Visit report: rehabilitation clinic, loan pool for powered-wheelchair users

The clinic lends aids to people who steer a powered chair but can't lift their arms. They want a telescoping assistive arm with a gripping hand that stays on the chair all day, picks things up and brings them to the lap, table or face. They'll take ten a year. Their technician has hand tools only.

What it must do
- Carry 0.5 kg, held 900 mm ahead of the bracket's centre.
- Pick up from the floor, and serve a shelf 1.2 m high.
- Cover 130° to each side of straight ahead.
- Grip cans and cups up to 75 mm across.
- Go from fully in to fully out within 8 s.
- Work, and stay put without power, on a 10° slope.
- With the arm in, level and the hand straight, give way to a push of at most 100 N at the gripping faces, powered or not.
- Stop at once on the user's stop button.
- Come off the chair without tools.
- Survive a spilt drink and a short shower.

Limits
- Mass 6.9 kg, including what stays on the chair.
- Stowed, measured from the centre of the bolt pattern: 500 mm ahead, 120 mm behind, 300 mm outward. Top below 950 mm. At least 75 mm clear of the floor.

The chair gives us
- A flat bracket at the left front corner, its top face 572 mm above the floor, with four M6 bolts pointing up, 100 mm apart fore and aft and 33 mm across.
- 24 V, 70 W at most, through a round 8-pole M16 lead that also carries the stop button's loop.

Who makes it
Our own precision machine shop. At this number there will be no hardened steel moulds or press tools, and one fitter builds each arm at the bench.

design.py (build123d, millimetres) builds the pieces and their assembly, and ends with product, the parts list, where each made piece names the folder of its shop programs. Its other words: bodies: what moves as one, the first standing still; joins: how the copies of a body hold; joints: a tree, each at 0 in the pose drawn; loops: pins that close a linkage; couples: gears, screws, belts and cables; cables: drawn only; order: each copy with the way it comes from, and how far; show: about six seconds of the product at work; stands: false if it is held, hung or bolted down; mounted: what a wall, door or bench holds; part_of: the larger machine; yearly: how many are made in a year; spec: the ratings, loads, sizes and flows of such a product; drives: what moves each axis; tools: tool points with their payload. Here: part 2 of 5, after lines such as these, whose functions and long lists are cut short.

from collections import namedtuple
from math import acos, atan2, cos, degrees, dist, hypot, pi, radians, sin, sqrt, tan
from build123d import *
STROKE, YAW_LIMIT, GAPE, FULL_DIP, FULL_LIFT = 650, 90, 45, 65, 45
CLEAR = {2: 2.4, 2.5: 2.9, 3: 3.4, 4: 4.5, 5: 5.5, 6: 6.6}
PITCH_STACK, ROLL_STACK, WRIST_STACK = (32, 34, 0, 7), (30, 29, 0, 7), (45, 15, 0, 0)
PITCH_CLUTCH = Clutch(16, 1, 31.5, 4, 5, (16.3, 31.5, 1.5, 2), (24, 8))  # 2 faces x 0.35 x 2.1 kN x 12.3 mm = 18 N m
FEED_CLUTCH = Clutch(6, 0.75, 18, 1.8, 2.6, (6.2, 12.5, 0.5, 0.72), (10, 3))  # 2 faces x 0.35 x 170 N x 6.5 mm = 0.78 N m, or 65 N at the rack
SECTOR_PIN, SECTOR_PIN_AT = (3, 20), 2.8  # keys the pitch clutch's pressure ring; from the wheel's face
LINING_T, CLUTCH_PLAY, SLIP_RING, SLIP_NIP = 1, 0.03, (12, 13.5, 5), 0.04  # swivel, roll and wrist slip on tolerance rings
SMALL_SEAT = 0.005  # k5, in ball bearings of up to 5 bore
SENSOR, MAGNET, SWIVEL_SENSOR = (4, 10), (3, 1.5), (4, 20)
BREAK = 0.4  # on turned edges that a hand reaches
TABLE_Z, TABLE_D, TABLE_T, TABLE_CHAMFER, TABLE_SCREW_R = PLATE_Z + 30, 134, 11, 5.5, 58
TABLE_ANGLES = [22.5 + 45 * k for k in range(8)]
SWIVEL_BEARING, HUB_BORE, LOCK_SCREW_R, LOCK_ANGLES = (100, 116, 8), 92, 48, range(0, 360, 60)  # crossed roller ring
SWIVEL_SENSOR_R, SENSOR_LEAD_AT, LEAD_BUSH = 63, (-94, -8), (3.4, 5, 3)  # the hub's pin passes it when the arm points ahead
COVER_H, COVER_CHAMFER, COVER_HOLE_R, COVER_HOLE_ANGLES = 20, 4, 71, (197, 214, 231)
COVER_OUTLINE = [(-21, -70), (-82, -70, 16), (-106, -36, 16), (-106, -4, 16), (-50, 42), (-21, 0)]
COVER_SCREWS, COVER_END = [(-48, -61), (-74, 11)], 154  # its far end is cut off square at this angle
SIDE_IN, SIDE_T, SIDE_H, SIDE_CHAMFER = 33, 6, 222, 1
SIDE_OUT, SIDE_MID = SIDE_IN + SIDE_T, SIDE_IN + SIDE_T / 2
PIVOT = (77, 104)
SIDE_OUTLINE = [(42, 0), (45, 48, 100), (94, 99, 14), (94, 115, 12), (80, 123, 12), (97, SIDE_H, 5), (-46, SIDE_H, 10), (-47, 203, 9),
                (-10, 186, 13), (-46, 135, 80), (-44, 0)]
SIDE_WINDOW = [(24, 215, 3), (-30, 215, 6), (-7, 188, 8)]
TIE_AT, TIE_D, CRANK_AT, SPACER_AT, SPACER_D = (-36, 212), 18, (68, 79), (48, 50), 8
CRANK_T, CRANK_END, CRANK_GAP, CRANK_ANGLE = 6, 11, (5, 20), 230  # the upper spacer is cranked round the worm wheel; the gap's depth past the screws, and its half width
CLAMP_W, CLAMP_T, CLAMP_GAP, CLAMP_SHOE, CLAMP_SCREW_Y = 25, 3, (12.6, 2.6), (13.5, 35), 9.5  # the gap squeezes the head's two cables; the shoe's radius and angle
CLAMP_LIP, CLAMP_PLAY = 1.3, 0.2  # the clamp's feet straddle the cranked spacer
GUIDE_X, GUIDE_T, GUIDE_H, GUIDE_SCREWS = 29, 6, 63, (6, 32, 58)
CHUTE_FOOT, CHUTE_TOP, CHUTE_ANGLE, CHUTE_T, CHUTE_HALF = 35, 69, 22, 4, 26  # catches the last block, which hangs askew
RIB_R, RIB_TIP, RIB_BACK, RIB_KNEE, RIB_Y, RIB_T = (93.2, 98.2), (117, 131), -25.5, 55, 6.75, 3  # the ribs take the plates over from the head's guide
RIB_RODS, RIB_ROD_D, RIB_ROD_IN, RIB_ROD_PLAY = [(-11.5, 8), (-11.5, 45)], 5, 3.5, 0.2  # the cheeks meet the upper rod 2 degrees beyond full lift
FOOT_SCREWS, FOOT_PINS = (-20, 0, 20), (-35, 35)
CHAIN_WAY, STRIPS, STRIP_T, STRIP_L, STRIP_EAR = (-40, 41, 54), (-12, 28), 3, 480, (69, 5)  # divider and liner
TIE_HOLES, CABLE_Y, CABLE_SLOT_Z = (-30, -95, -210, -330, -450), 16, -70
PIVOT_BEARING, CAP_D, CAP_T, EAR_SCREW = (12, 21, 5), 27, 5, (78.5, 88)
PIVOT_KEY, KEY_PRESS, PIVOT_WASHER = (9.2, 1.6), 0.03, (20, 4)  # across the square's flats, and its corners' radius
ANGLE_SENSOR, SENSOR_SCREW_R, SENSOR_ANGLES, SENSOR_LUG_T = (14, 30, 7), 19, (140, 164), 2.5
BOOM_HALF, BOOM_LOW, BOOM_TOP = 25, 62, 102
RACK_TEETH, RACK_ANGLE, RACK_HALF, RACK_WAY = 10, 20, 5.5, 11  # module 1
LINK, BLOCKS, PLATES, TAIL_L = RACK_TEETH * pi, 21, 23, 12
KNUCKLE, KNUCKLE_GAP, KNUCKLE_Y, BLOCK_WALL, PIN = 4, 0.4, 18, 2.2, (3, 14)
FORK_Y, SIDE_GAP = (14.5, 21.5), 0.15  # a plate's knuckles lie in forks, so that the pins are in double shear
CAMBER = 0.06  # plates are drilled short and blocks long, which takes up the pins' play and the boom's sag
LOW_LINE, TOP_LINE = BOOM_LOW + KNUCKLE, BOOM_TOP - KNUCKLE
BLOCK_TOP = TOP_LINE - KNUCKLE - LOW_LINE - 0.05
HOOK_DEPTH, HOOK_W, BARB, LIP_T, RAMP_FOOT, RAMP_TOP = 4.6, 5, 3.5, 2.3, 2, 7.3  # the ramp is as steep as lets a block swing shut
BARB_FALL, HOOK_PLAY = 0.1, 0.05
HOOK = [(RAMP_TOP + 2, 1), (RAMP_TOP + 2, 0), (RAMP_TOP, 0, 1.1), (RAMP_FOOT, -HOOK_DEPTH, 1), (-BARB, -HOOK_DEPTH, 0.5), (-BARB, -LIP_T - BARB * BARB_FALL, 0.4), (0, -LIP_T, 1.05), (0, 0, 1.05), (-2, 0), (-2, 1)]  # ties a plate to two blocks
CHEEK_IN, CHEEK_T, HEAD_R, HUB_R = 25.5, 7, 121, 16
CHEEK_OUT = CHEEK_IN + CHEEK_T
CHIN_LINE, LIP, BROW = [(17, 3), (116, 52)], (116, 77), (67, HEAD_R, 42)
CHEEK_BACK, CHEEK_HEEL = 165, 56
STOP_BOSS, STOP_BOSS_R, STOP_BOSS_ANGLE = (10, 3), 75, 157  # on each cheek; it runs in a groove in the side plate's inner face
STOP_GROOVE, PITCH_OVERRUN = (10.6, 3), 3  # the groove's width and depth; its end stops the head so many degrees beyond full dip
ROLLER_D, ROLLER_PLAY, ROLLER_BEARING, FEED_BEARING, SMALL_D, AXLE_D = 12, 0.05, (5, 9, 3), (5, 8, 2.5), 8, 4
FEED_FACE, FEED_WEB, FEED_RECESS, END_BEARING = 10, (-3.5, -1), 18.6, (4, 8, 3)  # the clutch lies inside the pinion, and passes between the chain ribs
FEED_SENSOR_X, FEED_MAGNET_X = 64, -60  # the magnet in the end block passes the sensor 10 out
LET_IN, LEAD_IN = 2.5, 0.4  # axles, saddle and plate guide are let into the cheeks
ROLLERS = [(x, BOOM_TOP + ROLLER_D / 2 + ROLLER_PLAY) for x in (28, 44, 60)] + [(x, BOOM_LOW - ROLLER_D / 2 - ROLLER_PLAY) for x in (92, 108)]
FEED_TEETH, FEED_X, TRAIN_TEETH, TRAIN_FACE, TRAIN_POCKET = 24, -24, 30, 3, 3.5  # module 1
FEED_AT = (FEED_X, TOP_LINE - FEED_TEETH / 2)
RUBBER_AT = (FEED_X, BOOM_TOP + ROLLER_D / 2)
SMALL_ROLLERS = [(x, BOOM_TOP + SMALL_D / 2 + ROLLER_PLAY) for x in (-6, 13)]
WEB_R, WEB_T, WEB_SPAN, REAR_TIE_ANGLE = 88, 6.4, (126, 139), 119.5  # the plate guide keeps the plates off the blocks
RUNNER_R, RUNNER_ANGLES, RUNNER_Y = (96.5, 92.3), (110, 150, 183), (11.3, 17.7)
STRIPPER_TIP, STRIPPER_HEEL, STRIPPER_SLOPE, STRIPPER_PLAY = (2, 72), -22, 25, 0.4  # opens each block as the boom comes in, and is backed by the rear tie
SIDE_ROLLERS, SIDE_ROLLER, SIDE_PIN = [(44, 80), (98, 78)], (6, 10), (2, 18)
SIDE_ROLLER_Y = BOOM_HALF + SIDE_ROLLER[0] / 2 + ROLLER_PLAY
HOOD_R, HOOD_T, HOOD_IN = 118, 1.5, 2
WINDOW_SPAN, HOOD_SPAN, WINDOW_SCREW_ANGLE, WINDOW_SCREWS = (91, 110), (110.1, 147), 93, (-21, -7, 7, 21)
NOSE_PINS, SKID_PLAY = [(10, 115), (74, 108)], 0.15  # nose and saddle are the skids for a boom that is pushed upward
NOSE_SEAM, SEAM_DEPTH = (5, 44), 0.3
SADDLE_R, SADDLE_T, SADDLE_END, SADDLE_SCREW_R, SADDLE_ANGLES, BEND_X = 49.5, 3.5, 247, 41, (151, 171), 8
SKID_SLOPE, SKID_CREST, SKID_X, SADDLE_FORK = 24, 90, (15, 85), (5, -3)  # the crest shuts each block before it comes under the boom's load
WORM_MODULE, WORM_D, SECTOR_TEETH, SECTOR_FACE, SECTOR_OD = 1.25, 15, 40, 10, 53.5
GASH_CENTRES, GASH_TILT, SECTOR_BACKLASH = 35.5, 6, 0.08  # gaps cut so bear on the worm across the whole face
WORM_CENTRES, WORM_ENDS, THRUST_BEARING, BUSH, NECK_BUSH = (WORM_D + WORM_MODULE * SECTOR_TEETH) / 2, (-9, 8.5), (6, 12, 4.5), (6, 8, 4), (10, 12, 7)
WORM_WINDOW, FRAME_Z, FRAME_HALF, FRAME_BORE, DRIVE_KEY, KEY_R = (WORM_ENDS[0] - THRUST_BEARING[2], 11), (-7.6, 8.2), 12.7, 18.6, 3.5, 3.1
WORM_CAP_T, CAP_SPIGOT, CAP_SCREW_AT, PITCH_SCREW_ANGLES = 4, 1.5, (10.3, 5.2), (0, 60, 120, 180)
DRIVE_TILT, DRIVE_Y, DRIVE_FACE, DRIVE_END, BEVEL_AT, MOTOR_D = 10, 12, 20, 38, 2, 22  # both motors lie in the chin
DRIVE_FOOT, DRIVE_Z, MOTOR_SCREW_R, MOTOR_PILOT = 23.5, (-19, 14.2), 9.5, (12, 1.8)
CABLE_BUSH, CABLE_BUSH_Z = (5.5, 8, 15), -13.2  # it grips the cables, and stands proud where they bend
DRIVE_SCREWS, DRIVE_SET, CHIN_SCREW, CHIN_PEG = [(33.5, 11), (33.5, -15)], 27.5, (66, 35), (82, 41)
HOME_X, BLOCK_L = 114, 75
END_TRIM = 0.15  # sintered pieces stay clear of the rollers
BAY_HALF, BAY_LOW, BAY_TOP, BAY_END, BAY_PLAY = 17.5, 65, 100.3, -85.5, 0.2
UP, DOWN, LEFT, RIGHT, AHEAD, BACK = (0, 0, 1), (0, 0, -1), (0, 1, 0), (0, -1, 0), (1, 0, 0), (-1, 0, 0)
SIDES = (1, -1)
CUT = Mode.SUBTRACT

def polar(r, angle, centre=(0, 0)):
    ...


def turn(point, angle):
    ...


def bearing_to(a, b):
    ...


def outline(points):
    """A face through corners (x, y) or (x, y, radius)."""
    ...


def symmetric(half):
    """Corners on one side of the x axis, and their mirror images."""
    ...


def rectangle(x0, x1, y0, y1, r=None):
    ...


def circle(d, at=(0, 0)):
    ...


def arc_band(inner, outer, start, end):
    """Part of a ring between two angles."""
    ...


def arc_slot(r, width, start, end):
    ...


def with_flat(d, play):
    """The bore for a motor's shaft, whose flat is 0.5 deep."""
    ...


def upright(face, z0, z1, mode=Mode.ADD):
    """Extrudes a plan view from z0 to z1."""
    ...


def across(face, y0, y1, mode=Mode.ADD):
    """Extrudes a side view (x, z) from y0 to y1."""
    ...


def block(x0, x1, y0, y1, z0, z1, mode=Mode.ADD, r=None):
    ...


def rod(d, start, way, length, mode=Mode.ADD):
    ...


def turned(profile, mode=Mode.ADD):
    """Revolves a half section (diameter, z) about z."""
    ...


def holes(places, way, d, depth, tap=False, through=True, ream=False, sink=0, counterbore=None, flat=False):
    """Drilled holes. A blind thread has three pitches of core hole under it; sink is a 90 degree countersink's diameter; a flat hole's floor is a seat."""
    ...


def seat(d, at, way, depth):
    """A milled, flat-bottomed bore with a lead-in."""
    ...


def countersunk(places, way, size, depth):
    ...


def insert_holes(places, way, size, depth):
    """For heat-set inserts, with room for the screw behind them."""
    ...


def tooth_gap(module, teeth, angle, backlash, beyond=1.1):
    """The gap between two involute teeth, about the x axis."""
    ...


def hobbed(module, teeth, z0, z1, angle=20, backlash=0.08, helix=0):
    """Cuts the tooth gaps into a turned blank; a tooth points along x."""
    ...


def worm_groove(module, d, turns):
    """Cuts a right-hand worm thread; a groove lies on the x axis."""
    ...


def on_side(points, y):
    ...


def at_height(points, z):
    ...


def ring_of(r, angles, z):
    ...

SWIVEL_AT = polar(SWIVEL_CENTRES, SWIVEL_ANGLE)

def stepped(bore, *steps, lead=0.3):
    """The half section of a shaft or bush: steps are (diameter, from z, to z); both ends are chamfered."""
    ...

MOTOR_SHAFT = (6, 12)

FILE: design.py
def make_pinion_cover():
    with BuildPart() as cover:
        upright(outline(COVER_OUTLINE), 0, COVER_H)
        chamfer([e for e in cover.edges().group_by(Axis.Z)[-1] if e.center().X < -40], COVER_CHAMFER)
        upright(circle(TABLE_D + 0.6), 0, COVER_H, CUT)
        upright(Rot(0, 0, COVER_END) * rectangle(55, 80, -20, 0), 0, COVER_H, CUT)
        upright(circle(35, SWIVEL_AT), 0, COVER_H - 1.5, CUT)
        upright(outline([(-99, -34, 4), (-79, -64, 4), (-56, -64, 4), (-56, -46, 4), (-72, -26), (-72, -4, 4), (-99, -4, 4)]), 0, COVER_H - 4.5, CUT)
        block(SENSOR_LEAD_AT[0], -60, -14, 4, 0, COVER_H - 4.5, CUT, r=3.2)  # room for the home sensor
        holes(at_height(COVER_SCREWS, 0), UP, 3, 8, tap=True, through=False)
        holes(ring_of(COVER_HOLE_R, COVER_HOLE_ANGLES, COVER_H), DOWN, 1.5, 5)
    return cover.part


TURNTABLE = [(0, -TABLE_T - 1.5), (HUB_BORE - 1.05, -TABLE_T - 1.5), (HUB_BORE - 0.05, -TABLE_T - 1), (HUB_BORE - 0.05, -TABLE_T), (TABLE_D - 2 * BREAK, -TABLE_T), (TABLE_D, BREAK - TABLE_T),
             (TABLE_D, -TABLE_CHAMFER), (TABLE_D - 2 * TABLE_CHAMFER, 0), (0, 0)]
FOOT_SCREW_PLACES = [(x, side * SIDE_MID, -TABLE_T - 1.5) for side in SIDES for x in FOOT_SCREWS]
FOOT_PIN_PLACES = [(x, side * SIDE_MID, 0) for side in SIDES for x in FOOT_PINS]


def make_turntable():
    back, front, width = CHAIN_WAY
    with BuildPart() as table:
        turned(TURNTABLE)
        block(back, front, -width / 2, width / 2, -TABLE_T - 2, 0, CUT, r=4.5)
        for x in STRIPS:
            block(x - STRIP_T / 2 - 0.1, x + STRIP_T / 2 + 0.1, -STRIP_EAR[0] / 2 - 1.7, STRIP_EAR[0] / 2 + 1.7, -STRIP_EAR[1] - 0.1, 0, CUT, r=1.55)
        holes(ring_of(TABLE_SCREW_R, TABLE_ANGLES, 0), DOWN, CLEAR[3], TABLE_T, counterbore=(6, 3.5))
        holes(FOOT_PIN_PLACES, DOWN, 2.98, TABLE_T + 1.5, ream=True)
        countersunk(FOOT_SCREW_PLACES, UP, 3, TABLE_T + 1.5)
    return table.part


def make_chain_strip():
    """Hangs from the turntable: one parts the chains, one keeps the cables off them. The cables are tied to its holes"""
    ear, body = STRIP_EAR[0] / 2, CHAIN_WAY[2] / 2 - 1
    half = [(ear, 0), (ear, -STRIP_EAR[1]), (body, -STRIP_EAR[1]), (body, -STRIP_L, 10)]
    with BuildPart() as strip:
        upright(outline(half + [(-x, *rest) for x, *rest in half[::-1]]), 0, STRIP_T)
        block(CABLE_Y - 6, ear, CABLE_SLOT_Z - 4, CABLE_SLOT_Z + 4, 0, STRIP_T, CUT, r=3)
        holes([(y + off, z, 0) for z in TIE_HOLES for y in (-CABLE_Y, 0, CABLE_Y) for off in (-4, 4)], UP, 3.5, STRIP_T)
    return strip.part


# ---------------------------------------------------------------- shoulder
SIDE_SCREWS = [CRANK_AT, SPACER_AT, *[(GUIDE_X, z) for z in GUIDE_SCREWS]]


def pivot_key(press=0):
    half = (PIVOT_KEY[0] + press) / 2
    return rectangle(-half, half, -half, half, PIVOT_KEY[1] + press / 2)


def stop_groove():
    """The way of a cheek's boss. Its upper end stops a boom that is pushed down, while the head's cables are still slack"""
    play = degrees((STOP_GROOVE[0] - STOP_BOSS[0]) / 2 / STOP_BOSS_R)
    return Pos(PIVOT) * arc_slot(STOP_BOSS_R, STOP_GROOVE[0], STOP_BOSS_ANGLE - FULL_DIP - PITCH_OVERRUN + play, STOP_BOSS_ANGLE + FULL_LIFT + PITCH_OVERRUN)


def side_plate(side):
    with BuildPart() as plate:
        across(outline(SIDE_OUTLINE), side * SIDE_IN, side * SIDE_OUT)
        across(outline(SIDE_WINDOW), side * SIDE_IN, side * SIDE_OUT, CUT)
        chamfer(plate.faces().sort_by(Axis.Y)[-(side > 0)].edges(), SIDE_CHAMFER)
        across(Pos(PIVOT) * pivot_key(), side * SIDE_IN, side * SIDE_OUT, CUT)
        across(stop_groove(), side * SIDE_IN, side * (SIDE_IN + STOP_GROOVE[1]), CUT)
        countersunk(on_side(SIDE_SCREWS, side * SIDE_OUT), (0, -side, 0), 3, SIDE_T)
        countersunk(on_side([TIE_AT], side * SIDE_OUT), (0, -side, 0), 4, SIDE_T)
        holes(on_side([EAR_SCREW], side * SIDE_OUT), (0, -side, 0), 2.5, SIDE_T, tap=True)
        holes(on_side(RIB_RODS, side * SIDE_IN), (0, side, 0), RIB_ROD_D, RIB_ROD_IN, through=False, sink=RIB_ROD_D + 2 * LEAD_IN)
        holes([(x, side * SIDE_MID, 0) for x in FOOT_SCREWS], UP, 3, 9, tap=True, through=False)
        holes([(x, side * SIDE_MID, 0) for x in FOOT_PINS], UP, 3.02, 7, ream=True, through=False)
    return plate.part


def make_left_plate():
    return side_plate(1)


def make_right_plate():
    return side_plate(-1)


CROSS_TIE = stepped(0, (TIE_D, -SIDE_IN, SIDE_IN), lead=0.5)
SPACER = stepped(0, (SPACER_D, -SIDE_IN, SIDE_IN))
ROLLER_AXLE = stepped(0, (ROLLER_BEARING[0] - 0.01, -CHEEK_IN - LET_IN, CHEEK_IN + LET_IN), lead=0.3)


def tie_rod(profile, thread):
    """Tapped at both ends."""
    with BuildPart() as tie:
        turned(profile)
        holes([(0, 0, profile[0][1])], UP, thread, 2.5 * thread, tap=True, through=False)
        holes([(0, 0, profile[-1][1])], DOWN, thread, 2.5 * thread, tap=True, through=False)
    return tie.part


def make_cross_tie():
    return tie_rod(CROSS_TIE, 4)


def make_spacer():
    return tie_rod(SPACER, 3)


CLAMP_X, CLAMP_L, CLAMP_H = (CRANK_GAP[0] + CRANK_END) / 2, CRANK_END - CRANK_GAP[0], CLAMP_GAP[1] + CLAMP_T
CLAMP_SCREWS, SHOE_CENTRE = [(0, side * CLAMP_SCREW_Y) for side in SIDES], (0, CLAMP_GAP[1] + CLAMP_SHOE[0])


def make_cranked_spacer():
    """A flat bar between the side plates, whose gap lets the worm wheel turn all round"""
    half, (depth, span) = CRANK_T / 2, CRANK_GAP
    with BuildPart() as bar:
        block(-half, CRANK_END, -SIDE_IN, SIDE_IN, -half, half)
        block(-CRANK_END, depth, -span, span, -half, half, CUT, r=4.1)
        for side in SIDES:
            holes([(0, side * SIDE_IN, 0)], (0, -side, 0), 3, 7.5, tap=True, through=False)
        holes([(CLAMP_X + x, y, -half) for x, y in CLAMP_SCREWS], UP, 2.5, CRANK_T, tap=True)
    return bar.part


def make_coil_clamp():
    """Squeezes the pitch and feed cables onto the cranked spacer; its shoe leads them into their coil"""
    half, (gap, nip), (r, sweep) = CLAMP_L / 2, CLAMP_GAP, CLAMP_SHOE
    inside = half + CLAMP_PLAY
    lip = [(inside, 0), (inside, LEAD_IN - CLAMP_LIP), (inside + LEAD_IN, -CLAMP_LIP), (inside + CLAMP_LIP, -CLAMP_LIP), (inside + CLAMP_LIP, CLAMP_H, 1.5)]
    with BuildPart() as clamp:
        across(Pos(SHOE_CENTRE) * arc_band(r - CLAMP_T, r, 270 - sweep, 270) + rectangle(0, half, nip, CLAMP_H), -gap / 2, gap / 2)
        for side in SIDES:
            across(outline(lip + [(-x, *rest) for x, *rest in lip[::-1]]), side * gap / 2, side * CLAMP_W / 2)
        holes(at_height(CLAMP_SCREWS, CLAMP_H), DOWN, CLEAR[2.5], CLAMP_H)
    return clamp.part


def make_roller_axle():
    return tie_rod(ROLLER_AXLE, 3)


GUIDE_BACK, CHUTE_SLOPE = GUIDE_X - GUIDE_T / 2, tan(radians(CHUTE_ANGLE))
CHUTE_LIP = (GUIDE_BACK + (CHUTE_TOP - CHUTE_FOOT) * CHUTE_SLOPE, CHUTE_TOP)


def make_guide_plate():
    """Stiffens the side plates; its top flares out to the saddle, and leads the blocks into the column."""
    front, brim = GUIDE_BACK + GUIDE_T, polar(CHUTE_T, -45, CHUTE_LIP)
    with BuildPart() as plate:
        block(GUIDE_BACK, front, -SIDE_IN, SIDE_IN, 0, GUIDE_H)
        across(outline([(GUIDE_BACK, CHUTE_FOOT), CHUTE_LIP, (GUIDE_BACK, CHUTE_TOP)]), -CHUTE_HALF, CHUTE_HALF, CUT)
        across(outline([(GUIDE_BACK, CHUTE_FOOT), (front, 30), (front, brim[1] - (brim[0] - front) / CHUTE_SLOPE, 6.5), brim, CHUTE_LIP]), -BOOM_HALF, BOOM_HALF)
        for side in SIDES:
            holes([(GUIDE_X, side * SIDE_IN, z) for z in GUIDE_SCREWS[:-1]], (0, -side, 0), 3, 8, tap=True, through=False)
            holes([(GUIDE_X, side * SIDE_IN, GUIDE_SCREWS[-1])], (0, -side, 0), 3, SIDE_IN - CHUTE_HALF, tap=True)
    return plate.part


RIB_SEAT, RIB_ROD_END = RIB_Y + RIB_T + 0.5, SIDE_IN + RIB_ROD_IN - 0.1

RIB_ROD = stepped(0, (RIB_ROD_D - RIB_ROD_PLAY, -RIB_ROD_END, -RIB_SEAT - 1), (RIB_ROD_D + 0.03, -RIB_SEAT, -RIB_Y), (7, -RIB_Y, RIB_Y), (RIB_ROD_D + 0.03, RIB_Y, RIB_SEAT), (RIB_ROD_D - RIB_ROD_PLAY, RIB_SEAT + 1, RIB_ROD_END))


def make_chain_rib():
    """Reaches between the runners of the plate guide, and lies in the grooves beside the rack"""
    inner, outer = RIB_R
    tip, full = RIB_TIP
    (x, low), (_, high) = RIB_RODS
    with BuildPart() as rib:
        with BuildSketch():
            add(Pos(PIVOT) * arc_band(inner, outer, full, 180))
            add(Pos(PIVOT) * outline([polar(inner - 1, tip), polar(inner + 1, tip), polar(outer, full), polar(inner - 1, full)]))
            add(outline([polar(outer, 180, PIVOT), (RIB_BACK, RIB_KNEE, 200), (RIB_BACK, low - 6, 3), (x + 5, low - 6, 3), (x + 5, PIVOT[1])]))
            add(circle(2 * inner, PIVOT), mode=CUT)
            add(rectangle(RIB_BACK + 5, x + 1, low + 8, high - 8, 3), mode=CUT)
        extrude(amount=RIB_T)
        holes(at_height(RIB_RODS, RIB_T), DOWN, RIB_ROD_D, RIB_T, ream=True)
    return rib.part


def make_rib_rod():
    with BuildPart() as bar:
        turned(RIB_ROD)
    return bar.part


def clutch_thread(clutch):
    """From the wheel's face to both ends of the nut's thread."""
    return LINING_T + clutch.ring, LINING_T + clutch.ring + clutch.spring[3] + clutch.nut[1] + 1.5


PITCH_RING = stepped(PITCH_CLUTCH.shaft + 0.05, (PITCH_CLUTCH.d, 0, PITCH_CLUTCH.ring), lead=0.2)


def pin_slot():
    d, length = SECTOR_PIN
    return rectangle(-length / 2 - d / 2 - 0.2, length / 2 + d / 2 + 0.2, -d / 2 - 0.03, d / 2 + 0.03, d / 2 + 0.03)


def make_pitch_ring():
    """Slides on the shaft's cross pin, so that a slipping wheel can't turn the nut"""
    with BuildPart() as ring:
        turned(PITCH_RING)
        upright(pin_slot(), 0, PITCH_CLUTCH.ring, CUT)
    return ring.part


SECTOR_SIDES, PIVOT_END = (DRIVE_Y - SECTOR_FACE / 2, DRIVE_Y + SECTOR_FACE / 2), SIDE_OUT - 0.3
PITCH_THREAD, PITCH_FLANGE = [SECTOR_SIDES[0] - z for z in clutch_thread(PITCH_CLUTCH)], (SECTOR_SIDES[1] + LINING_T, SECTOR_SIDES[1] + LINING_T + PITCH_CLUTCH.flange)
KEY_LEAD = [(PIVOT_KEY[0] - 0.8, PIVOT_END), (PIVOT_BEARING[0], PIVOT_END - 1.2)]
PIVOT_SHAFT = [(0, -PIVOT_END), *[(d, -z) for d, z in KEY_LEAD], (PIVOT_BEARING[0], -CHEEK_IN), (ANGLE_SENSOR[0], -CHEEK_IN), (ANGLE_SENSOR[0], PITCH_THREAD[1]),
               (PITCH_CLUTCH.shaft - CLUTCH_PLAY, PITCH_THREAD[1]), (PITCH_CLUTCH.shaft - CLUTCH_PLAY, PITCH_FLANGE[0]), *[(PITCH_CLUTCH.d, z) for z in PITCH_FLANGE],
               (14, PITCH_FLANGE[1]), (14, CHEEK_IN), (PIVOT_BEARING[0], CHEEK_IN), *KEY_LEAD[::-1], (0, PIVOT_END)]
PIVOT_WASHER_SECTION = stepped(0, (PIVOT_WASHER[0], 0, PIVOT_WASHER[1]))
CAP_BORE = (PIVOT_WASHER[0] - 0.1, PIVOT_WASHER[1] + 0.1)
PIVOT_CAP = [(CAP_BORE[0], 0), (CAP_D - 1, 0), (CAP_D, 0.5), (CAP_D, CAP_T - 2), (CAP_D - 4, CAP_T), (0, CAP_T), (0, CAP_BORE[1]), CAP_BORE]


def make_pivot_shaft():
    """Stands still: a screw draws each square end tight into its side plate. The worm sector is nipped against its flange"""
    with BuildPart() as shaft:
        turned(PIVOT_SHAFT)
        for side in SIDES:
            upright(circle(14) - pivot_key(KEY_PRESS), *sorted((side * SIDE_IN, side * SIDE_OUT)), CUT)
            holes([(0, 0, side * PIVOT_END)], (0, 0, -side), 5, 13, tap=True, through=False)
        holes([(PITCH_CLUTCH.shaft / 2, 0, SECTOR_SIDES[0] - SECTOR_PIN_AT)], BACK, SECTOR_PIN[0] - 0.02, PITCH_CLUTCH.shaft, ream=True)
    return shaft.part


def make_pivot_washer():
    """Under the cap"""
    with BuildPart() as disc:
        turned(PIVOT_WASHER_SECTION)
        countersunk([(0, 0, PIVOT_WASHER[1])], DOWN, 5, PIVOT_WASHER[1])
    return disc.part


def make_pivot_cap():
    """Only a cover: it is pushed onto the washer, and prised off at its chamfer."""
    with BuildPart() as cap:
        turned(PIVOT_CAP)
    return cap.part


THROAT_R = GASH_CENTRES - WORM_MODULE * (SECTOR_TEETH / 2 + 1)
SECTOR = [(PITCH_CLUTCH.shaft, SECTOR_SIDES[0]), (SECTOR_OD, SECTOR_SIDES[0]), (SECTOR_OD, SECTOR_SIDES[1]), (PITCH_CLUTCH.shaft, SECTOR_SIDES[1])]
SECTOR_GAP_ANGLES = [(k + 0.5) * 360 / SECTOR_TEETH for k in range(SECTOR_TEETH)]


def make_worm_sector():
    """A throated wheel that the head climbs round, held between the clutch's linings; it has teeth all round, as a slip can leave it at any angle"""
    gash = Solid.revolve(tooth_gap(WORM_MODULE, SECTOR_TEETH, 20, SECTOR_BACKLASH, 1.6), 100, Axis((GASH_CENTRES, 0, 0), LEFT))
    gash = Rot(-GASH_TILT, 0, 0) * gash.rotate(Axis((GASH_CENTRES, 0, 0), LEFT), -50)
    with BuildPart() as sector:
        turned(SECTOR)
        revolve(Plane.XZ * circle(2 * THROAT_R, (GASH_CENTRES, DRIVE_Y)), Axis.Z, mode=CUT)
        add([Pos(0, 0, DRIVE_Y) * Rot(0, 0, angle) * gash for angle in SECTOR_GAP_ANGLES], mode=CUT)
    return sector.part


# ---------------------------------------------------------------- feed head
def in_head(s, t=0):
    """From along and above the motors' axis to the head's x and z."""
    return turn((s, t + WORM_CENTRES), DRIVE_TILT)


BEVEL_OUT = in_head(BEVEL_AT)
IDLER_AT = polar(TRAIN_TEETH, bearing_to(BEVEL_OUT, FEED_AT) + degrees(acos(dist(BEVEL_OUT, FEED_AT) / 2 / TRAIN_TEETH)), BEVEL_OUT)
SADDLE_SCREWS = [polar(SADDLE_SCREW_R, a) for a in SADDLE_ANGLES]
SENSOR_SCREWS = [polar(SENSOR_SCREW_R, a) for a in SENSOR_ANGLES]
REAR_TIE = polar(WEB_R, REAR_TIE_ANGLE)
CHEEK_SCREWS = [*ROLLERS, REAR_TIE, *[in_head(*p) for p in DRIVE_SCREWS], CHIN_SCREW]
PIN_DEPTH, POST_PILOT = 4.5, 1
SKID_Z, SKID_FOOT = BOOM_LOW - SKID_PLAY, 90 + SKID_SLOPE
CREST_Z = SKID_Z - SKID_CREST
CREST_X = (SKID_CREST - SADDLE_R + CREST_Z * cos(radians(SKID_SLOPE))) / sin(radians(SKID_SLOPE))  # the crest's centre
SKID_ENDS = [(SKID_X[0], CREST_Z + sqrt((SKID_CREST - SADDLE_T / 2) ** 2 - (CREST_X - SKID_X[0]) ** 2)), (SKID_X[1], SKID_Z - SADDLE_T / 2)]
DRIVE_FRONT, FRAME_BACK = BEVEL_AT + MOTOR_D / 2, WORM_WINDOW[0] - CAP_SPIGOT
DRIVE_PAD = [(DRIVE_FOOT, DRIVE_Z[0]), (DRIVE_END, DRIVE_Z[0]), (DRIVE_END, DRIVE_Z[1]), (DRIVE_FOOT, DRIVE_Z[1])]


def skid(under, over=0):
    """The saddle's ramp and its level front, between two depths below the sliding face."""
    def edge(depth):
        foot = polar(SADDLE_R - depth, SKID_FOOT)
        return [foot, (foot[0] + (SKID_Z - depth - foot[1]) / tan(radians(SKID_SLOPE)), SKID_Z - depth, SKID_CREST - depth), (SKID_X[1], SKID_Z - depth)]
    return outline(edge(over) + edge(under)[::-1])


def drive_pocket(side):
    """Takes the drive block's flank, and on the left its frame too; the corners are relieved."""
    with BuildSketch(mode=Mode.PRIVATE) as pocket:
        add(rectangle(DRIVE_FOOT - 0.02, DRIVE_END + 0.02, DRIVE_Z[0] - 0.02, DRIVE_Z[1] + 0.02))
        with Locations([(x + (0.8 if x < DRIVE_END else -0.8), z + (0.8 if z < 0 else -0.8)) for x, z in DRIVE_PAD]):
            Circle(1.6)
        if side > 0:
            add(rectangle(FRAME_BACK - 2.8, DRIVE_END, FRAME_Z[0] - 0.02, FRAME_Z[1] + 0.02, 2.6))
            add(Pos(DRIVE_FOOT, FRAME_Z[1]) * outline([(-KEY_R, 0), (0, 0), (0, KEY_R)]))
    return Rot(0, 0, DRIVE_TILT) * Pos(0, WORM_CENTRES) * pocket.sketch


def cheek(side):
    inner, outward = side * CHEEK_IN, (0, side, 0)
    depth = lambda d: side * (CHEEK_IN + d)
    with BuildPart() as plate:
        with BuildSketch() as shape:
            add(outline([(0, 0), (CHIN_LINE[0][0] - 6, 0), (*CHIN_LINE[1], 7), (*LIP, 5), BROW, (0, HEAD_R)]))
            add(arc_band(1, HEAD_R, 90, CHEEK_BACK))
            add(arc_band(1, CHEEK_HEEL, 150, 180))
            Circle(HUB_R)
            corners = [polar(CHEEK_HEEL, CHEEK_BACK), (-HUB_R, 0), (HUB_R, 2), polar(HEAD_R, CHEEK_BACK), (-CHEEK_HEEL, 0)]
            fillet([shape.vertices().sort_by_distance(p)[0] for p in corners], 5.5)
        across(shape.sketch, inner, side * CHEEK_OUT)
        across(circle(STOP_BOSS[0], polar(STOP_BOSS_R, STOP_BOSS_ANGLE)), side * CHEEK_OUT, side * (CHEEK_OUT + STOP_BOSS[1]))
        seat(PIVOT_BEARING[1] - 0.06, (0, inner, 0), outward, PIVOT_BEARING[2])
        across(drive_pocket(side), inner, depth(DRIVE_KEY), CUT)
        across(arc_slot(WEB_R, WEB_T + 0.3, *WEB_SPAN), inner, depth(LET_IN + 0.2), CUT)
        across(skid(SADDLE_T + 0.03, -0.03) & rectangle(*SKID_X, 0, BOOM_TOP), inner, depth(LET_IN + 0.2), CUT)
        for x, z in SKID_ENDS:
            across(circle(SADDLE_T + 1.7, (x, z)), inner, depth(LET_IN + 0.2), CUT)
        across(circle(PIVOT_BEARING[1] - 3), inner, depth(CHEEK_T), CUT)
        across(arc_band(HOOD_R - 0.3, HOOD_R + HOOD_T + 0.05, WINDOW_SPAN[0] - 0.5, HOOD_SPAN[1] + 0.5), inner, depth(HOOD_IN + 0.2), CUT)
        for x, z in SIDE_ROLLERS:
            across(rectangle(x - 4.2, x + 4.2, z - 5.3, z + 5.3, 1.1), inner, side * (SIDE_ROLLER_Y + SIDE_ROLLER[0] / 2 + 0.35), CUT)
            across(rectangle(x - 0.98, x + 0.98, z - 10.2, z + 10.2, 0.97), inner, side * (SIDE_ROLLER_Y + SIDE_PIN[0] / 2), CUT)
        if side < 0:  # the feed gears run inside the right cheek
            with BuildSketch(mode=Mode.PRIVATE) as train:
                with Locations(BEVEL_OUT, IDLER_AT, FEED_AT):
                    Circle(TRAIN_TEETH / 2 + 2)
            across(train.sketch, inner, depth(TRAIN_POCKET), CUT)
            across(circle(6, IDLER_AT), inner, depth(TRAIN_POCKET + POST_PILOT), CUT)
            countersunk(on_side([IDLER_AT], -CHEEK_OUT), LEFT, 3, CHEEK_T - TRAIN_POCKET - POST_PILOT)
            holes(on_side(SENSOR_SCREWS, inner), outward, 2, 4.2, tap=True, through=False)
        floor, (_, outside, width) = (TRAIN_POCKET, FEED_BEARING) if side < 0 else (0, END_BEARING)
        seat(outside - 0.06, (FEED_AT[0], depth(floor), FEED_AT[1]), outward, width)
        across(circle(6.8, FEED_AT), inner, depth(floor + width + 1), CUT)
        holes(on_side([RUBBER_AT, *SMALL_ROLLERS], inner), outward, AXLE_D - 0.05 * (side < 0), PIN_DEPTH + 0.2, through=False, sink=AXLE_D + 2 * LEAD_IN)
        holes(on_side([*NOSE_PINS, CHIN_PEG], inner), outward, PIN[0], PIN_DEPTH + 0.2, through=False, sink=PIN[0] + 2 * LEAD_IN)
        for at in on_side([*ROLLERS, REAR_TIE], inner):
            seat(ROLLER_BEARING[0], at, outward, LET_IN)
        countersunk(on_side(CHEEK_SCREWS + SADDLE_SCREWS, side * CHEEK_OUT), (0, -side, 0), 3, CHEEK_T)
    return plate.part


def make_left_cheek():
    return cheek(1)


def make_right_cheek():
    return cheek(-1)


WINDOW_PLACES = [(polar(HOOD_R, WINDOW_SCREW_ANGLE)[0], y, polar(HOOD_R, WINDOW_SCREW_ANGLE)[1]) for y in WINDOW_SCREWS]
WINDOW_OUT = (cos(radians(WINDOW_SCREW_ANGLE)), 0, sin(radians(WINDOW_SCREW_ANGLE)))
SEAMS = [((NOSE_SEAM[0] - 1, 0, HEAD_R), (NOSE_SEAM[1], 0, HEAD_R)), ((NOSE_SEAM[1], -CHEEK_IN, HEAD_R), (NOSE_SEAM[1], CHEEK_IN, HEAD_R))]


def make_nose():
    mouth = BOOM_TOP + SKID_PLAY
    slope = (BROW[1] - LIP[1]) / (LIP[0] - BROW[0])
    with BuildPart() as nose:
        across(outline([(-12, 111), (16, 111, 1), (22, 115, 5.5), (68, 115, 5.5), (68, mouth, 2.5), (BROW[0] + (HEAD_R - mouth) / slope, mouth, 1), BROW, (5, HEAD_R, 1),
                        (0, HOOD_R - 0.01, 5.5), (-6, HOOD_R - 0.16), (-12, HOOD_R - 0.62)]), -CHEEK_IN, CHEEK_IN)
        for side in SIDES:
            holes(on_side(NOSE_PINS, side * CHEEK_IN), (0, -side, 0), 2.95, PIN[1] - PIN_DEPTH, through=False)
        holes(WINDOW_PLACES, -Vector(WINDOW_OUT), 2.5, 7.2, tap=True)
        for start, end in SEAMS:
            run = Vector(end) - Vector(start)
            extrude(Plane(start, x_dir=UP, z_dir=run) * outline([(-SEAM_DEPTH, 0), (0, SEAM_DEPTH), (0, -SEAM_DEPTH)]), run.length, dir=run.normalized(), mode=CUT)
    return nose.part


def make_window():
    with BuildPart() as window:
        across(arc_band(HOOD_R, HOOD_R + HOOD_T, *WINDOW_SPAN), -CHEEK_IN - HOOD_IN, CHEEK_IN + HOOD_IN)
        holes([Vector(p) - Vector(WINDOW_OUT) for p in WINDOW_PLACES], WINDOW_OUT, CLEAR[2.5], HOOD_T + 2)
    return window.part


def make_hood():
    with BuildPart() as hood:
        across(arc_band(HOOD_R, HOOD_R + HOOD_T, *HOOD_SPAN), -CHEEK_IN - HOOD_IN, CHEEK_IN + HOOD_IN)
    return hood.part


def saddle_fork():
    half, top = SADDLE_FORK
    return rectangle(-half, half, -SADDLE_R - half, top, half - 0.9)


def make_saddle():
    """The blocks slide round it and up its ramp, which shuts them onto the hooks; it and the hooks have a dry PTFE film. The motor cables pass through its fork"""
    with BuildPart() as saddle:
        with BuildSketch(mode=Mode.PRIVATE) as shape:
            add(arc_band(SADDLE_R - SADDLE_T, SADDLE_R, SKID_FOOT, SADDLE_END))
            add(arc_band(SADDLE_SCREW_R - 5, SADDLE_R - 1, SADDLE_ANGLES[0] - 6, SADDLE_ANGLES[1] + 8))
            fillet([v for v in shape.vertices() if abs(hypot(v.X, v.Y) - SADDLE_R + SADDLE_T) < 0.01 and -5 < v.Y < 35], 5.5)
            add(skid(SADDLE_T))
            fillet([shape.vertices().sort_by_distance(p)[0] for p in ((SKID_X[1], SKID_Z), polar(SADDLE_R, SADDLE_END))], 3)
        across(shape.sketch, -CHEEK_IN, CHEEK_IN)
        across(shape.sketch & rectangle(*SKID_X, 0, BOOM_TOP), -CHEEK_IN - LET_IN, CHEEK_IN + LET_IN)
        extrude(Plane.YZ * saddle_fork(), SADDLE_R + 1, dir=BACK, mode=CUT)
        holes([(FEED_SENSOR_X, 0, SKID_Z)], DOWN, SENSOR[0] - 0.1, SADDLE_T + 0.3)
        for side in SIDES:
            holes(on_side(SADDLE_SCREWS, side * CHEEK_IN), (0, -side, 0), 3, 10.5, tap=True, through=False)
    return saddle.part


def runner_r(angle):
    """The plates' way falls off toward the guide's tail, where the ribs take over."""
    (high, low), (_, level, end) = RUNNER_R, RUNNER_ANGLES
    return high - (high - low) * (max(0, angle - level) / (end - level)) ** 2


def make_plate_guide():
    """Two runners on a web; at full lift their tails lie inside the blocks' channel. A stripper on each reaches into that channel, and presses the blocks off their hooks"""
    start, level, end = RUNNER_ANGLES
    inside, middle, tail = WEB_R - WEB_T / 2, (level + end) / 2, RUNNER_R[1] - 2
    (tip_x, tip_z), back = STRIPPER_TIP, REAR_TIE[1] - ROLLER_BEARING[0] / 2 - STRIPPER_PLAY
    heel = (STRIPPER_HEEL, tip_z - (tip_x - STRIPPER_HEEL) * tan(radians(STRIPPER_SLOPE)), 8)
    stripper = outline([(polar(WEB_R, WEB_SPAN[0])[0], back), polar(WEB_R, sum(WEB_SPAN) / 2), heel, STRIPPER_TIP, (tip_x, back)])
    with BuildPart() as guide:
        with BuildSketch(mode=Mode.PRIVATE) as runner:
            with BuildLine():
                ThreePointArc(*[polar(runner_r(a), a) for a in (start + 3, (start + level) / 2, level)])
                ThreePointArc(*[polar(runner_r(a), a) for a in (level, middle, end)])
                Line(polar(RUNNER_R[1], end), polar(tail, end))
                ThreePointArc(polar(tail, end), polar((tail + inside) / 2, (end + WEB_SPAN[1]) / 2), polar(inside, WEB_SPAN[1]))
                Polyline(polar(inside, WEB_SPAN[1]), polar(WEB_R, WEB_SPAN[0]), polar(WEB_R + 4, REAR_TIE_ANGLE + 2), polar(WEB_R + 4, start), polar(WEB_R + 6, start), polar(runner_r(start), start + 3))
            make_face()
        across(arc_slot(WEB_R, WEB_T, *WEB_SPAN), -CHEEK_IN - LET_IN, CHEEK_IN + LET_IN)
        for side in SIDES:
            across(runner.sketch + stripper, side * RUNNER_Y[0], side * RUNNER_Y[1])
    return guide.part


MOTOR_HOLES = [polar(MOTOR_SCREW_R, a) for a in range(0, 360, 60)]
PITCH_MOTOR_SCREWS = [polar(MOTOR_SCREW_R, a, (DRIVE_Y, 0)) for a in PITCH_SCREW_ANGLES]
PITCH_SCREW_SEAT = DRIVE_FACE - 4
CAP_SCREWS = [(DRIVE_Y + side * CAP_SCREW_AT[0], level * CAP_SCREW_AT[1]) for side in SIDES for level in SIDES]


def along_drive(points, x):
    return [(x, y, z) for y, z in points]


def make_drive_block():
    """Holds both motors, and is let into both cheeks; with its cap it is a closed frame round the worm. x lies along the motors"""
    wall, flank = WORM_WINDOW[1], CHEEK_IN + DRIVE_KEY
    right = [(DRIVE_FRONT, DRIVE_Y - FRAME_HALF), (DRIVE_FRONT, -CHEEK_IN), (DRIVE_END, -CHEEK_IN)]
    with BuildPart() as drive:
        across(outline(DRIVE_PAD), -flank, flank)
        upright(outline([(DRIVE_END, flank), (FRAME_BACK, flank), (FRAME_BACK, DRIVE_Y - FRAME_HALF), *right]), *FRAME_Z)
        upright(outline([(DRIVE_END, CHEEK_IN), (wall, CHEEK_IN), (wall, DRIVE_Y - FRAME_HALF), *right]), FRAME_Z[1], DRIVE_Z[1] - 1.2)
        across(Pos(DRIVE_FOOT, FRAME_Z[1]) * outline([(-4, -1), (1, -1), (1, 4), (0, 4), (0, 0, KEY_R), (-4, 0)]), CHEEK_IN, flank)
        holes([(DRIVE_END, -DRIVE_Y, 0)], BACK, MOTOR_D, DRIVE_END - DRIVE_FRONT, ream=True)
        holes([(DRIVE_END, DRIVE_Y, 0)], BACK, MOTOR_D + 0.5, DRIVE_END - DRIVE_FACE, through=False)
        holes([(DRIVE_END, 0, CABLE_BUSH_Z)], BACK, CABLE_BUSH[1] - 0.1, DRIVE_END - DRIVE_FOOT)
        seat(FRAME_BORE, (FRAME_BACK, DRIVE_Y, 0), AHEAD, wall - FRAME_BACK)
        holes([(wall, DRIVE_Y, 0)], AHEAD, NECK_BUSH[1], DRIVE_FACE - wall, ream=True)  # the same bore takes the worm's bush and the motor's pilot
        holes(along_drive(PITCH_MOTOR_SCREWS, FRAME_BACK), AHEAD, 4, PITCH_SCREW_SEAT - FRAME_BACK, through=False, flat=True)
        holes(along_drive(PITCH_MOTOR_SCREWS, DRIVE_FACE), BACK, 2.2, DRIVE_FACE - PITCH_SCREW_SEAT)
        holes(along_drive(CAP_SCREWS, FRAME_BACK), AHEAD, 2.5, 7, tap=True, through=False)
        holes([(DRIVE_SET, -DRIVE_Y, DRIVE_Z[0])], UP, 4, 9, tap=True)
        for side in SIDES:
            holes(on_side(DRIVE_SCREWS, side * flank), (0, -side, 0), 3, 7.5, tap=True, through=False)
    return drive.part


def make_worm_cap():
    """Centred by its spigot; takes the thrust that the boom's weight puts on the worm"""
    face, back, (low, high) = WORM_WINDOW[0], FRAME_BACK - WORM_CAP_T, FRAME_Z
    section = Pos(DRIVE_Y, 0) * rectangle(-FRAME_HALF, FRAME_HALF, low, high, 1)
    with BuildPart() as cap:
        extrude(Plane.YZ.offset(back) * section, WORM_CAP_T, dir=AHEAD)
        extrude(Plane.YZ.offset(FRAME_BACK) * (section & circle(FRAME_BORE - 0.03, (DRIVE_Y, 0))), CAP_SPIGOT, dir=AHEAD)
        holes([(face, DRIVE_Y, 0)], BACK, BUSH[1], face - back, ream=True, sink=BUSH[1] + 2 * LEAD_IN)
        holes(along_drive(CAP_SCREWS, FRAME_BACK), BACK, 2.7, WORM_CAP_T)
    return cap.part


def make_chin():
    """Closes the head from below and cradles the motors' tails."""
    (x0, z0), (x1, z1) = CHIN_LINE
    edge = lambda x, lift=0: (x, z0 + (x - x0) * (z1 - z0) / (x1 - x0) + lift)
    with BuildPart() as chin:
        across(outline([edge(30), edge(100), edge(100, 2), edge(30, 2)]), -CHEEK_IN, CHEEK_IN)
        for side in SIDES:
            across(outline([edge(59, 1), edge(87, 1), (85, 45, 1), (60, 40, 1)]), side * 16, side * CHEEK_IN)
            start = in_head(DRIVE_FACE)
            for d, length in ((MOTOR_D + 0.3, sum(PITCH_STACK) - 5.7), (MOTOR_D - 5.5, sum(PITCH_STACK) + 1)):
                rod(d, (start[0], side * DRIVE_Y, start[1]), (cos(radians(DRIVE_TILT)), 0, sin(radians(DRIVE_TILT))), length, CUT)
            rod(PIN[0] - 0.2, (CHIN_PEG[0], side * (CHEEK_IN - 1), CHIN_PEG[1]), (0, side, 0), 4)
            insert_holes(on_side([CHIN_SCREW], side * CHEEK_IN), (0, -side, 0), 3, 6)
    return chin.part


WORM_OD, WORM_NECK, WORM_END = WORM_D + 2 * WORM_MODULE, (11.8, WORM_WINDOW[1] - 1.1), WORM_WINDOW[1] + NECK_BUSH[2] - 1
WORM_JOURNALS = [(BUSH[0] - 0.01, WORM_WINDOW[0] - BUSH[2], WORM_ENDS[0]), (NECK_BUSH[0] - 0.02, WORM_NECK[1], WORM_END)]
WORM = stepped(0, WORM_JOURNALS[0], (WORM_OD, *WORM_ENDS), (WORM_NECK[0], WORM_ENDS[1], WORM_NECK[1]), WORM_JOURNALS[1])
WORM_BORE_END = DRIVE_FACE - MOTOR_SHAFT[1] - 0.3


def make_pitch_worm():
    """Runs in its own two bushes; the motor's shaft only turns it"""
    with BuildPart() as worm:
        turned(WORM)
        worm_groove(WORM_MODULE, WORM_D, range(-3, 3))
        upright(with_flat(MOTOR_SHAFT[0], 0.08), WORM_BORE_END, WORM_END, CUT)
    return worm.part


TRAIN_Y = CHEEK_IN + TRAIN_POCKET
FEED_THREAD, FEED_FLANGE = [FEED_WEB[1] + z for z in clutch_thread(FEED_CLUTCH)], (FEED_WEB[0] - LINING_T - FEED_CLUTCH.flange, FEED_WEB[0] - LINING_T)
FEED_JOURNALS = [(FEED_BEARING[0] + SMALL_SEAT, -TRAIN_Y - FEED_BEARING[2] + 0.2, -TRAIN_Y), (END_BEARING[0] + SMALL_SEAT, CHEEK_IN, CHEEK_IN + END_BEARING[2] - 0.2)]
FEED_SHAFT = stepped(0, FEED_JOURNALS[0], (6, -TRAIN_Y, FEED_FLANGE[0]), (FEED_CLUTCH.d, *FEED_FLANGE), (FEED_CLUTCH.shaft - CLUTCH_PLAY, FEED_FLANGE[1], FEED_THREAD[1]),
                     (4.9, FEED_THREAD[1], CHEEK_IN), FEED_JOURNALS[1], lead=0.2)
FEED_PINION = [(FEED_CLUTCH.shaft, FEED_WEB[0]), (FEED_RECESS, FEED_WEB[0]), (FEED_RECESS, -FEED_FACE / 2), (FEED_TEETH + 1.5, -FEED_FACE / 2), (FEED_TEETH + 1.5, FEED_FACE / 2),
               (FEED_RECESS, FEED_FACE / 2), (FEED_RECESS, FEED_WEB[1]), (FEED_CLUTCH.shaft, FEED_WEB[1])]
FEED_RING, RING_FLAT_END = stepped(5, (FEED_CLUTCH.d, 0, FEED_CLUTCH.ring), lead=0.2), FEED_WEB[1] + LINING_T / 2
TRAIN_GEAR = [(5, 0), (TRAIN_TEETH + 2, 0), (TRAIN_TEETH + 2, TRAIN_FACE), (5, TRAIN_FACE)]
IDLER = [(6.05, 0), (TRAIN_TEETH + 2, 0), (TRAIN_TEETH + 2, TRAIN_FACE), (9.5, TRAIN_FACE), (9.5, TRAIN_FACE - 1), (6.05, TRAIN_FACE - 1)]
IDLER_POST = [(0, -POST_PILOT), (5.6, -POST_PILOT), (6, 0.2 - POST_PILOT), (6, 2.3), (9, 2.3), (9, 3.3), (0, 3.3)]
SHAFT_FLAT = 2.5


def make_feed_shaft():
    """The pinion is nipped against its flange"""
    with BuildPart() as shaft:
        turned(FEED_SHAFT)
        block(SHAFT_FLAT, 4, -4, 4, -TRAIN_Y, -TRAIN_Y + 0.2 + TRAIN_FACE, CUT)
        block(SHAFT_FLAT, 4, -4, 4, RING_FLAT_END, FEED_THREAD[1], CUT)
    return shaft.part


def make_feed_pinion():
    """Drives the rack under the plates; its web lies between the clutch's linings"""
    with BuildPart() as pinion:
        turned(FEED_PINION)
        hobbed(1, FEED_TEETH, -FEED_FACE / 2, FEED_FACE / 2, RACK_ANGLE, backlash=0.05)
    return pinion.part


def make_feed_ring():
    """Slides on the shaft's flat, so that a slipping pinion can't turn the nut"""
    with BuildPart() as ring:
        turned(FEED_RING)
        upright(with_flat(FEED_CLUTCH.shaft, 0.06), 0, FEED_CLUTCH.ring, CUT)
    return ring.part


def make_feed_gear():
    with BuildPart() as gear:
        turned(TRAIN_GEAR)
        hobbed(1, TRAIN_TEETH, 0, TRAIN_FACE)
        upright(circle(6.03) & rectangle(-4, SHAFT_FLAT + 0.04, -4, 4), 0, TRAIN_FACE, CUT)
    return gear.part


def make_idler():
    with BuildPart() as gear:
        turned(IDLER)
        hobbed(1, TRAIN_TEETH, 0, TRAIN_FACE)
    return gear.part


def make_idler_post():
    with BuildPart() as post:
        turned(IDLER_POST)
        holes([(0, 0, 3.3)], DOWN, 3, 3.3 + POST_PILOT, tap=True)
    return post.part


ROLLER_END = CHEEK_IN - 0.5
ROLLER_SEAT = ROLLER_END - ROLLER_BEARING[2]
ROLLER_BORE = ROLLER_BEARING[1] - 0.08
ROLLER = [(ROLLER_BORE, -ROLLER_END), (ROLLER_D - 0.6, -ROLLER_END), (ROLLER_D, 0.3 - ROLLER_END), (ROLLER_D, ROLLER_END - 0.3), (ROLLER_D - 0.6, ROLLER_END), (ROLLER_BORE, ROLLER_END),
          (ROLLER_BORE, ROLLER_SEAT), (7, ROLLER_SEAT), (7, -ROLLER_SEAT), (ROLLER_BORE, -ROLLER_SEAT)]
SMALL_ROLLER = stepped(AXLE_D + 0.1, (SMALL_D, -ROLLER_END, ROLLER_END))

FLANK_ROLLER = stepped(SIDE_PIN[0] + 0.1, (SIDE_ROLLER[0], -SIDE_ROLLER[1] / 2, SIDE_ROLLER[1] / 2))
TYRE_L = 40


def make_roller():
    with BuildPart() as roller:
        turned(ROLLER)
    return roller.part


def make_small_roller():
    with BuildPart() as roller:
        turned(SMALL_ROLLER)
    return roller.part


def make_side_roller():
    with BuildPart() as roller:
        turned(FLANK_ROLLER)
    return roller.part


def make_tyre():
    with BuildPart() as tyre:
        upright(circle(ROLLER_D) - circle(SMALL_D - 0.2), -TYRE_L / 2, TYRE_L / 2)
    return tyre.part


# ---------------------------------------------------------------- chains: the origin is a link's front hinge
NOTCH, DEEP_NOTCH = KNUCKLE + KNUCKLE_GAP, KNUCKLE + 1
END_GAP = 0.02
HOOK_X, HOOK_FLOOR, RAMP_RUN = -LINK / 2, HOOK_DEPTH + 0.15, (RAMP_TOP - RAMP_FOOT) / HOOK_DEPTH
HOOK_BED = [(-1, 1), (-1, -HOOK_FLOOR), (RAMP_TOP + HOOK_PLAY - HOOK_FLOOR * RAMP_RUN, -HOOK_FLOOR, 1.05), (RAMP_TOP + HOOK_PLAY + RAMP_RUN, 1)]
CATCH = [(-END_GAP, -HOOK_FLOOR), (-BARB - 0.3, -HOOK_FLOOR, 1.02), (-BARB - 0.3, HOOK_PLAY - LIP_T - (BARB + 0.3) * BARB_FALL, 1.02), (-HOOK_PLAY, HOOK_PLAY - LIP_T, 1.02), (-HOOK_PLAY, -0.05, 1.02)]


def pin_holes(front=None, back=None, z=0, tight=0.05, ream=False):
    """A block's pin goes right through: its knurl bites in the outer knuckle of one link, and it turns in the inner knuckle of the link ahead."""
    for side in SIDES:
        if front is not None:
            holes([(front, side * BOOM_HALF, z)], (0, -side, 0), PIN[0] - tight, BOOM_HALF - KNUCKLE_Y + 0.5, ream=ream)
        if back is not None:
            holes([(back, side * (KNUCKLE_Y - SIDE_GAP), z)], (0, -side, 0), PIN[0] + 0.05, KNUCKLE_Y, ream=ream)


def fork_holes(front=None, back=None, z=0, tight=0.05, ream=False):
    """A plate's pins are fast in both sides of its forks, and turn in the knuckles of the link ahead."""
    for side in SIDES:
        if front is not None:
            holes([(front, side * BOOM_HALF, z)], (0, -side, 0), PIN[0] - tight, PIN[1] + 0.3, through=ream, ream=ream)
        if back is not None:
            holes([(back, side * (FORK_Y[1] - SIDE_GAP), z)], (0, -side, 0), PIN[0] + 0.05, FORK_Y[1] - FORK_Y[0], ream=ream)


def block_tail(x, z=0):
    """The cuts in the walls at the back of a block: room for the next block's knuckles and for a plate's hook."""
    for side in SIDES:
        across(Pos(x, z) * outline([(-6, -5), (NOTCH, -5), (NOTCH, NOTCH, 2.5), (-1, NOTCH), (-1, 9), (-6, 9)]), side * (KNUCKLE_Y - SIDE_GAP), side * BOOM_HALF, CUT)
        across(Pos(x, z) * outline([(-1, 3), (2.5, 3), (-1, 8)]), side * (KNUCKLE_Y - SIDE_GAP), side * BOOM_HALF, CUT)
        across(Pos(x, z + TOP_LINE - KNUCKLE - LOW_LINE) * outline(HOOK_BED), side * (BOOM_HALF - HOOK_W - 0.2), side * BOOM_HALF, CUT)


def make_u_block():
    """The walls are thin between two posts, which take the hooks."""
    front, back, post = -END_GAP, END_GAP - LINK, BOOM_HALF - HOOK_W
    with BuildPart() as link:
        across(outline([(back - KNUCKLE, -KNUCKLE, KNUCKLE), (KNUCKLE, -KNUCKLE, KNUCKLE), (KNUCKLE, KNUCKLE, 2.85), (front, KNUCKLE, 1.1),
                        *[(x, BLOCK_TOP + 0.05 + z, *r) for x, z, *r in CATCH], (back, BLOCK_TOP), (back, KNUCKLE), (back - KNUCKLE, KNUCKLE)]), -BOOM_HALF, BOOM_HALF)
        block(back - 5, 5, -post, post, KNUCKLE, BLOCK_TOP + 1, CUT)
        block(back + 7, -6.5, BLOCK_WALL - BOOM_HALF, BOOM_HALF - BLOCK_WALL, KNUCKLE, BLOCK_TOP + 1, CUT, r=4.1)
        block(-DEEP_NOTCH, 10, -KNUCKLE_Y, KNUCKLE_Y, -KNUCKLE, KNUCKLE, CUT, r=1.6)
        block(back + 7, -8, -post, post, -1, KNUCKLE, CUT, r=4.1)
        block_tail(-LINK)
        pin_holes(0, -LINK - CAMBER)
    return link.part


RACK_ROOT, RACK_GAP = 0.9, 1.02  # stub teeth: the root's depth under the pitch line, and its width
GROOVE_Z = RACK_ROOT + 0.1


def plate_head(length, rack_end):
    """The front of a plate: two forks, with the rack's end between them."""
    across(outline([(-length, -KNUCKLE, KNUCKLE), (KNUCKLE, -KNUCKLE, KNUCKLE), (KNUCKLE, KNUCKLE, KNUCKLE), (-length, KNUCKLE, KNUCKLE)]), -BOOM_HALF, BOOM_HALF)
    block(rack_end, 10, -RACK_WAY, RACK_WAY, -KNUCKLE, KNUCKLE, CUT, r=1.6)
    for side in SIDES:
        block(-DEEP_NOTCH, 10, side * FORK_Y[0], side * FORK_Y[1], -KNUCKLE, KNUCKLE, CUT, r=1.6)
        block(-length, 5, side * RACK_HALF, side * RACK_WAY, -KNUCKLE, GROOVE_Z, CUT)


def plate_tail(x, z=0):
    """The back of a plate: two knuckles, and room for the forks beside them."""
    inner, outer = RACK_WAY - SIDE_GAP, FORK_Y[0] + SIDE_GAP
    half = [(x - 8, outer), (x + DEEP_NOTCH, outer, 1.6), (x + DEEP_NOTCH, inner, 1.6), (x + 0.1, inner, 1.7)]
    upright(outline(symmetric(half)), z - KNUCKLE, z + KNUCKLE, CUT)
    for side in SIDES:
        block(x - 8, x + DEEP_NOTCH, side * (FORK_Y[1] - SIDE_GAP), side * (BOOM_HALF + 3), z - KNUCKLE, z + KNUCKLE, CUT, r=1.6)


def make_rack_plate():
    """The hinges lie on the rack's pitch line, so the pitch holds while the chain bends."""
    flank = RACK_GAP / 2 + (RACK_ROOT + 1.5) * tan(radians(RACK_ANGLE))
    with BuildPart() as link:
        plate_head(LINK + KNUCKLE, -0.1)
        plate_tail(-LINK)
        block(-LINK - 5, 5, -RACK_WAY, RACK_WAY, -KNUCKLE, -1, CUT)
        for side in SIDES:
            across(Pos(HOOK_X, -KNUCKLE) * outline(HOOK), side * (BOOM_HALF - HOOK_W), side * BOOM_HALF)
        for k in range(RACK_TEETH + 1):
            across(Pos(-k * pi, 0) * outline([(RACK_GAP / 2, RACK_ROOT), (-RACK_GAP / 2, RACK_ROOT), (-flank, -1.5), (flank, -1.5)]), -RACK_HALF - 1, RACK_HALF + 1, CUT)
        fork_holes(0, CAMBER - LINK)
    return link.part


def make_tail_stop():
    """The last link has no rack, and runs against the pinion"""
    with BuildPart() as link:
        plate_head(TAIL_L, -DEEP_NOTCH)
        fork_holes(front=0, tight=0.015, ream=True)
    return link.part


# ---------------------------------------------------------------- end block and roll axis
LOW_HINGE_X = -BLOCK_L - LINK / 2
END_LOW, END_TOP, END_HALF = BOOM_LOW + END_TRIM, BOOM_TOP - END_TRIM, BOOM_HALF - END_TRIM
FLANK_SEAT = BAY_HALF + 3.5
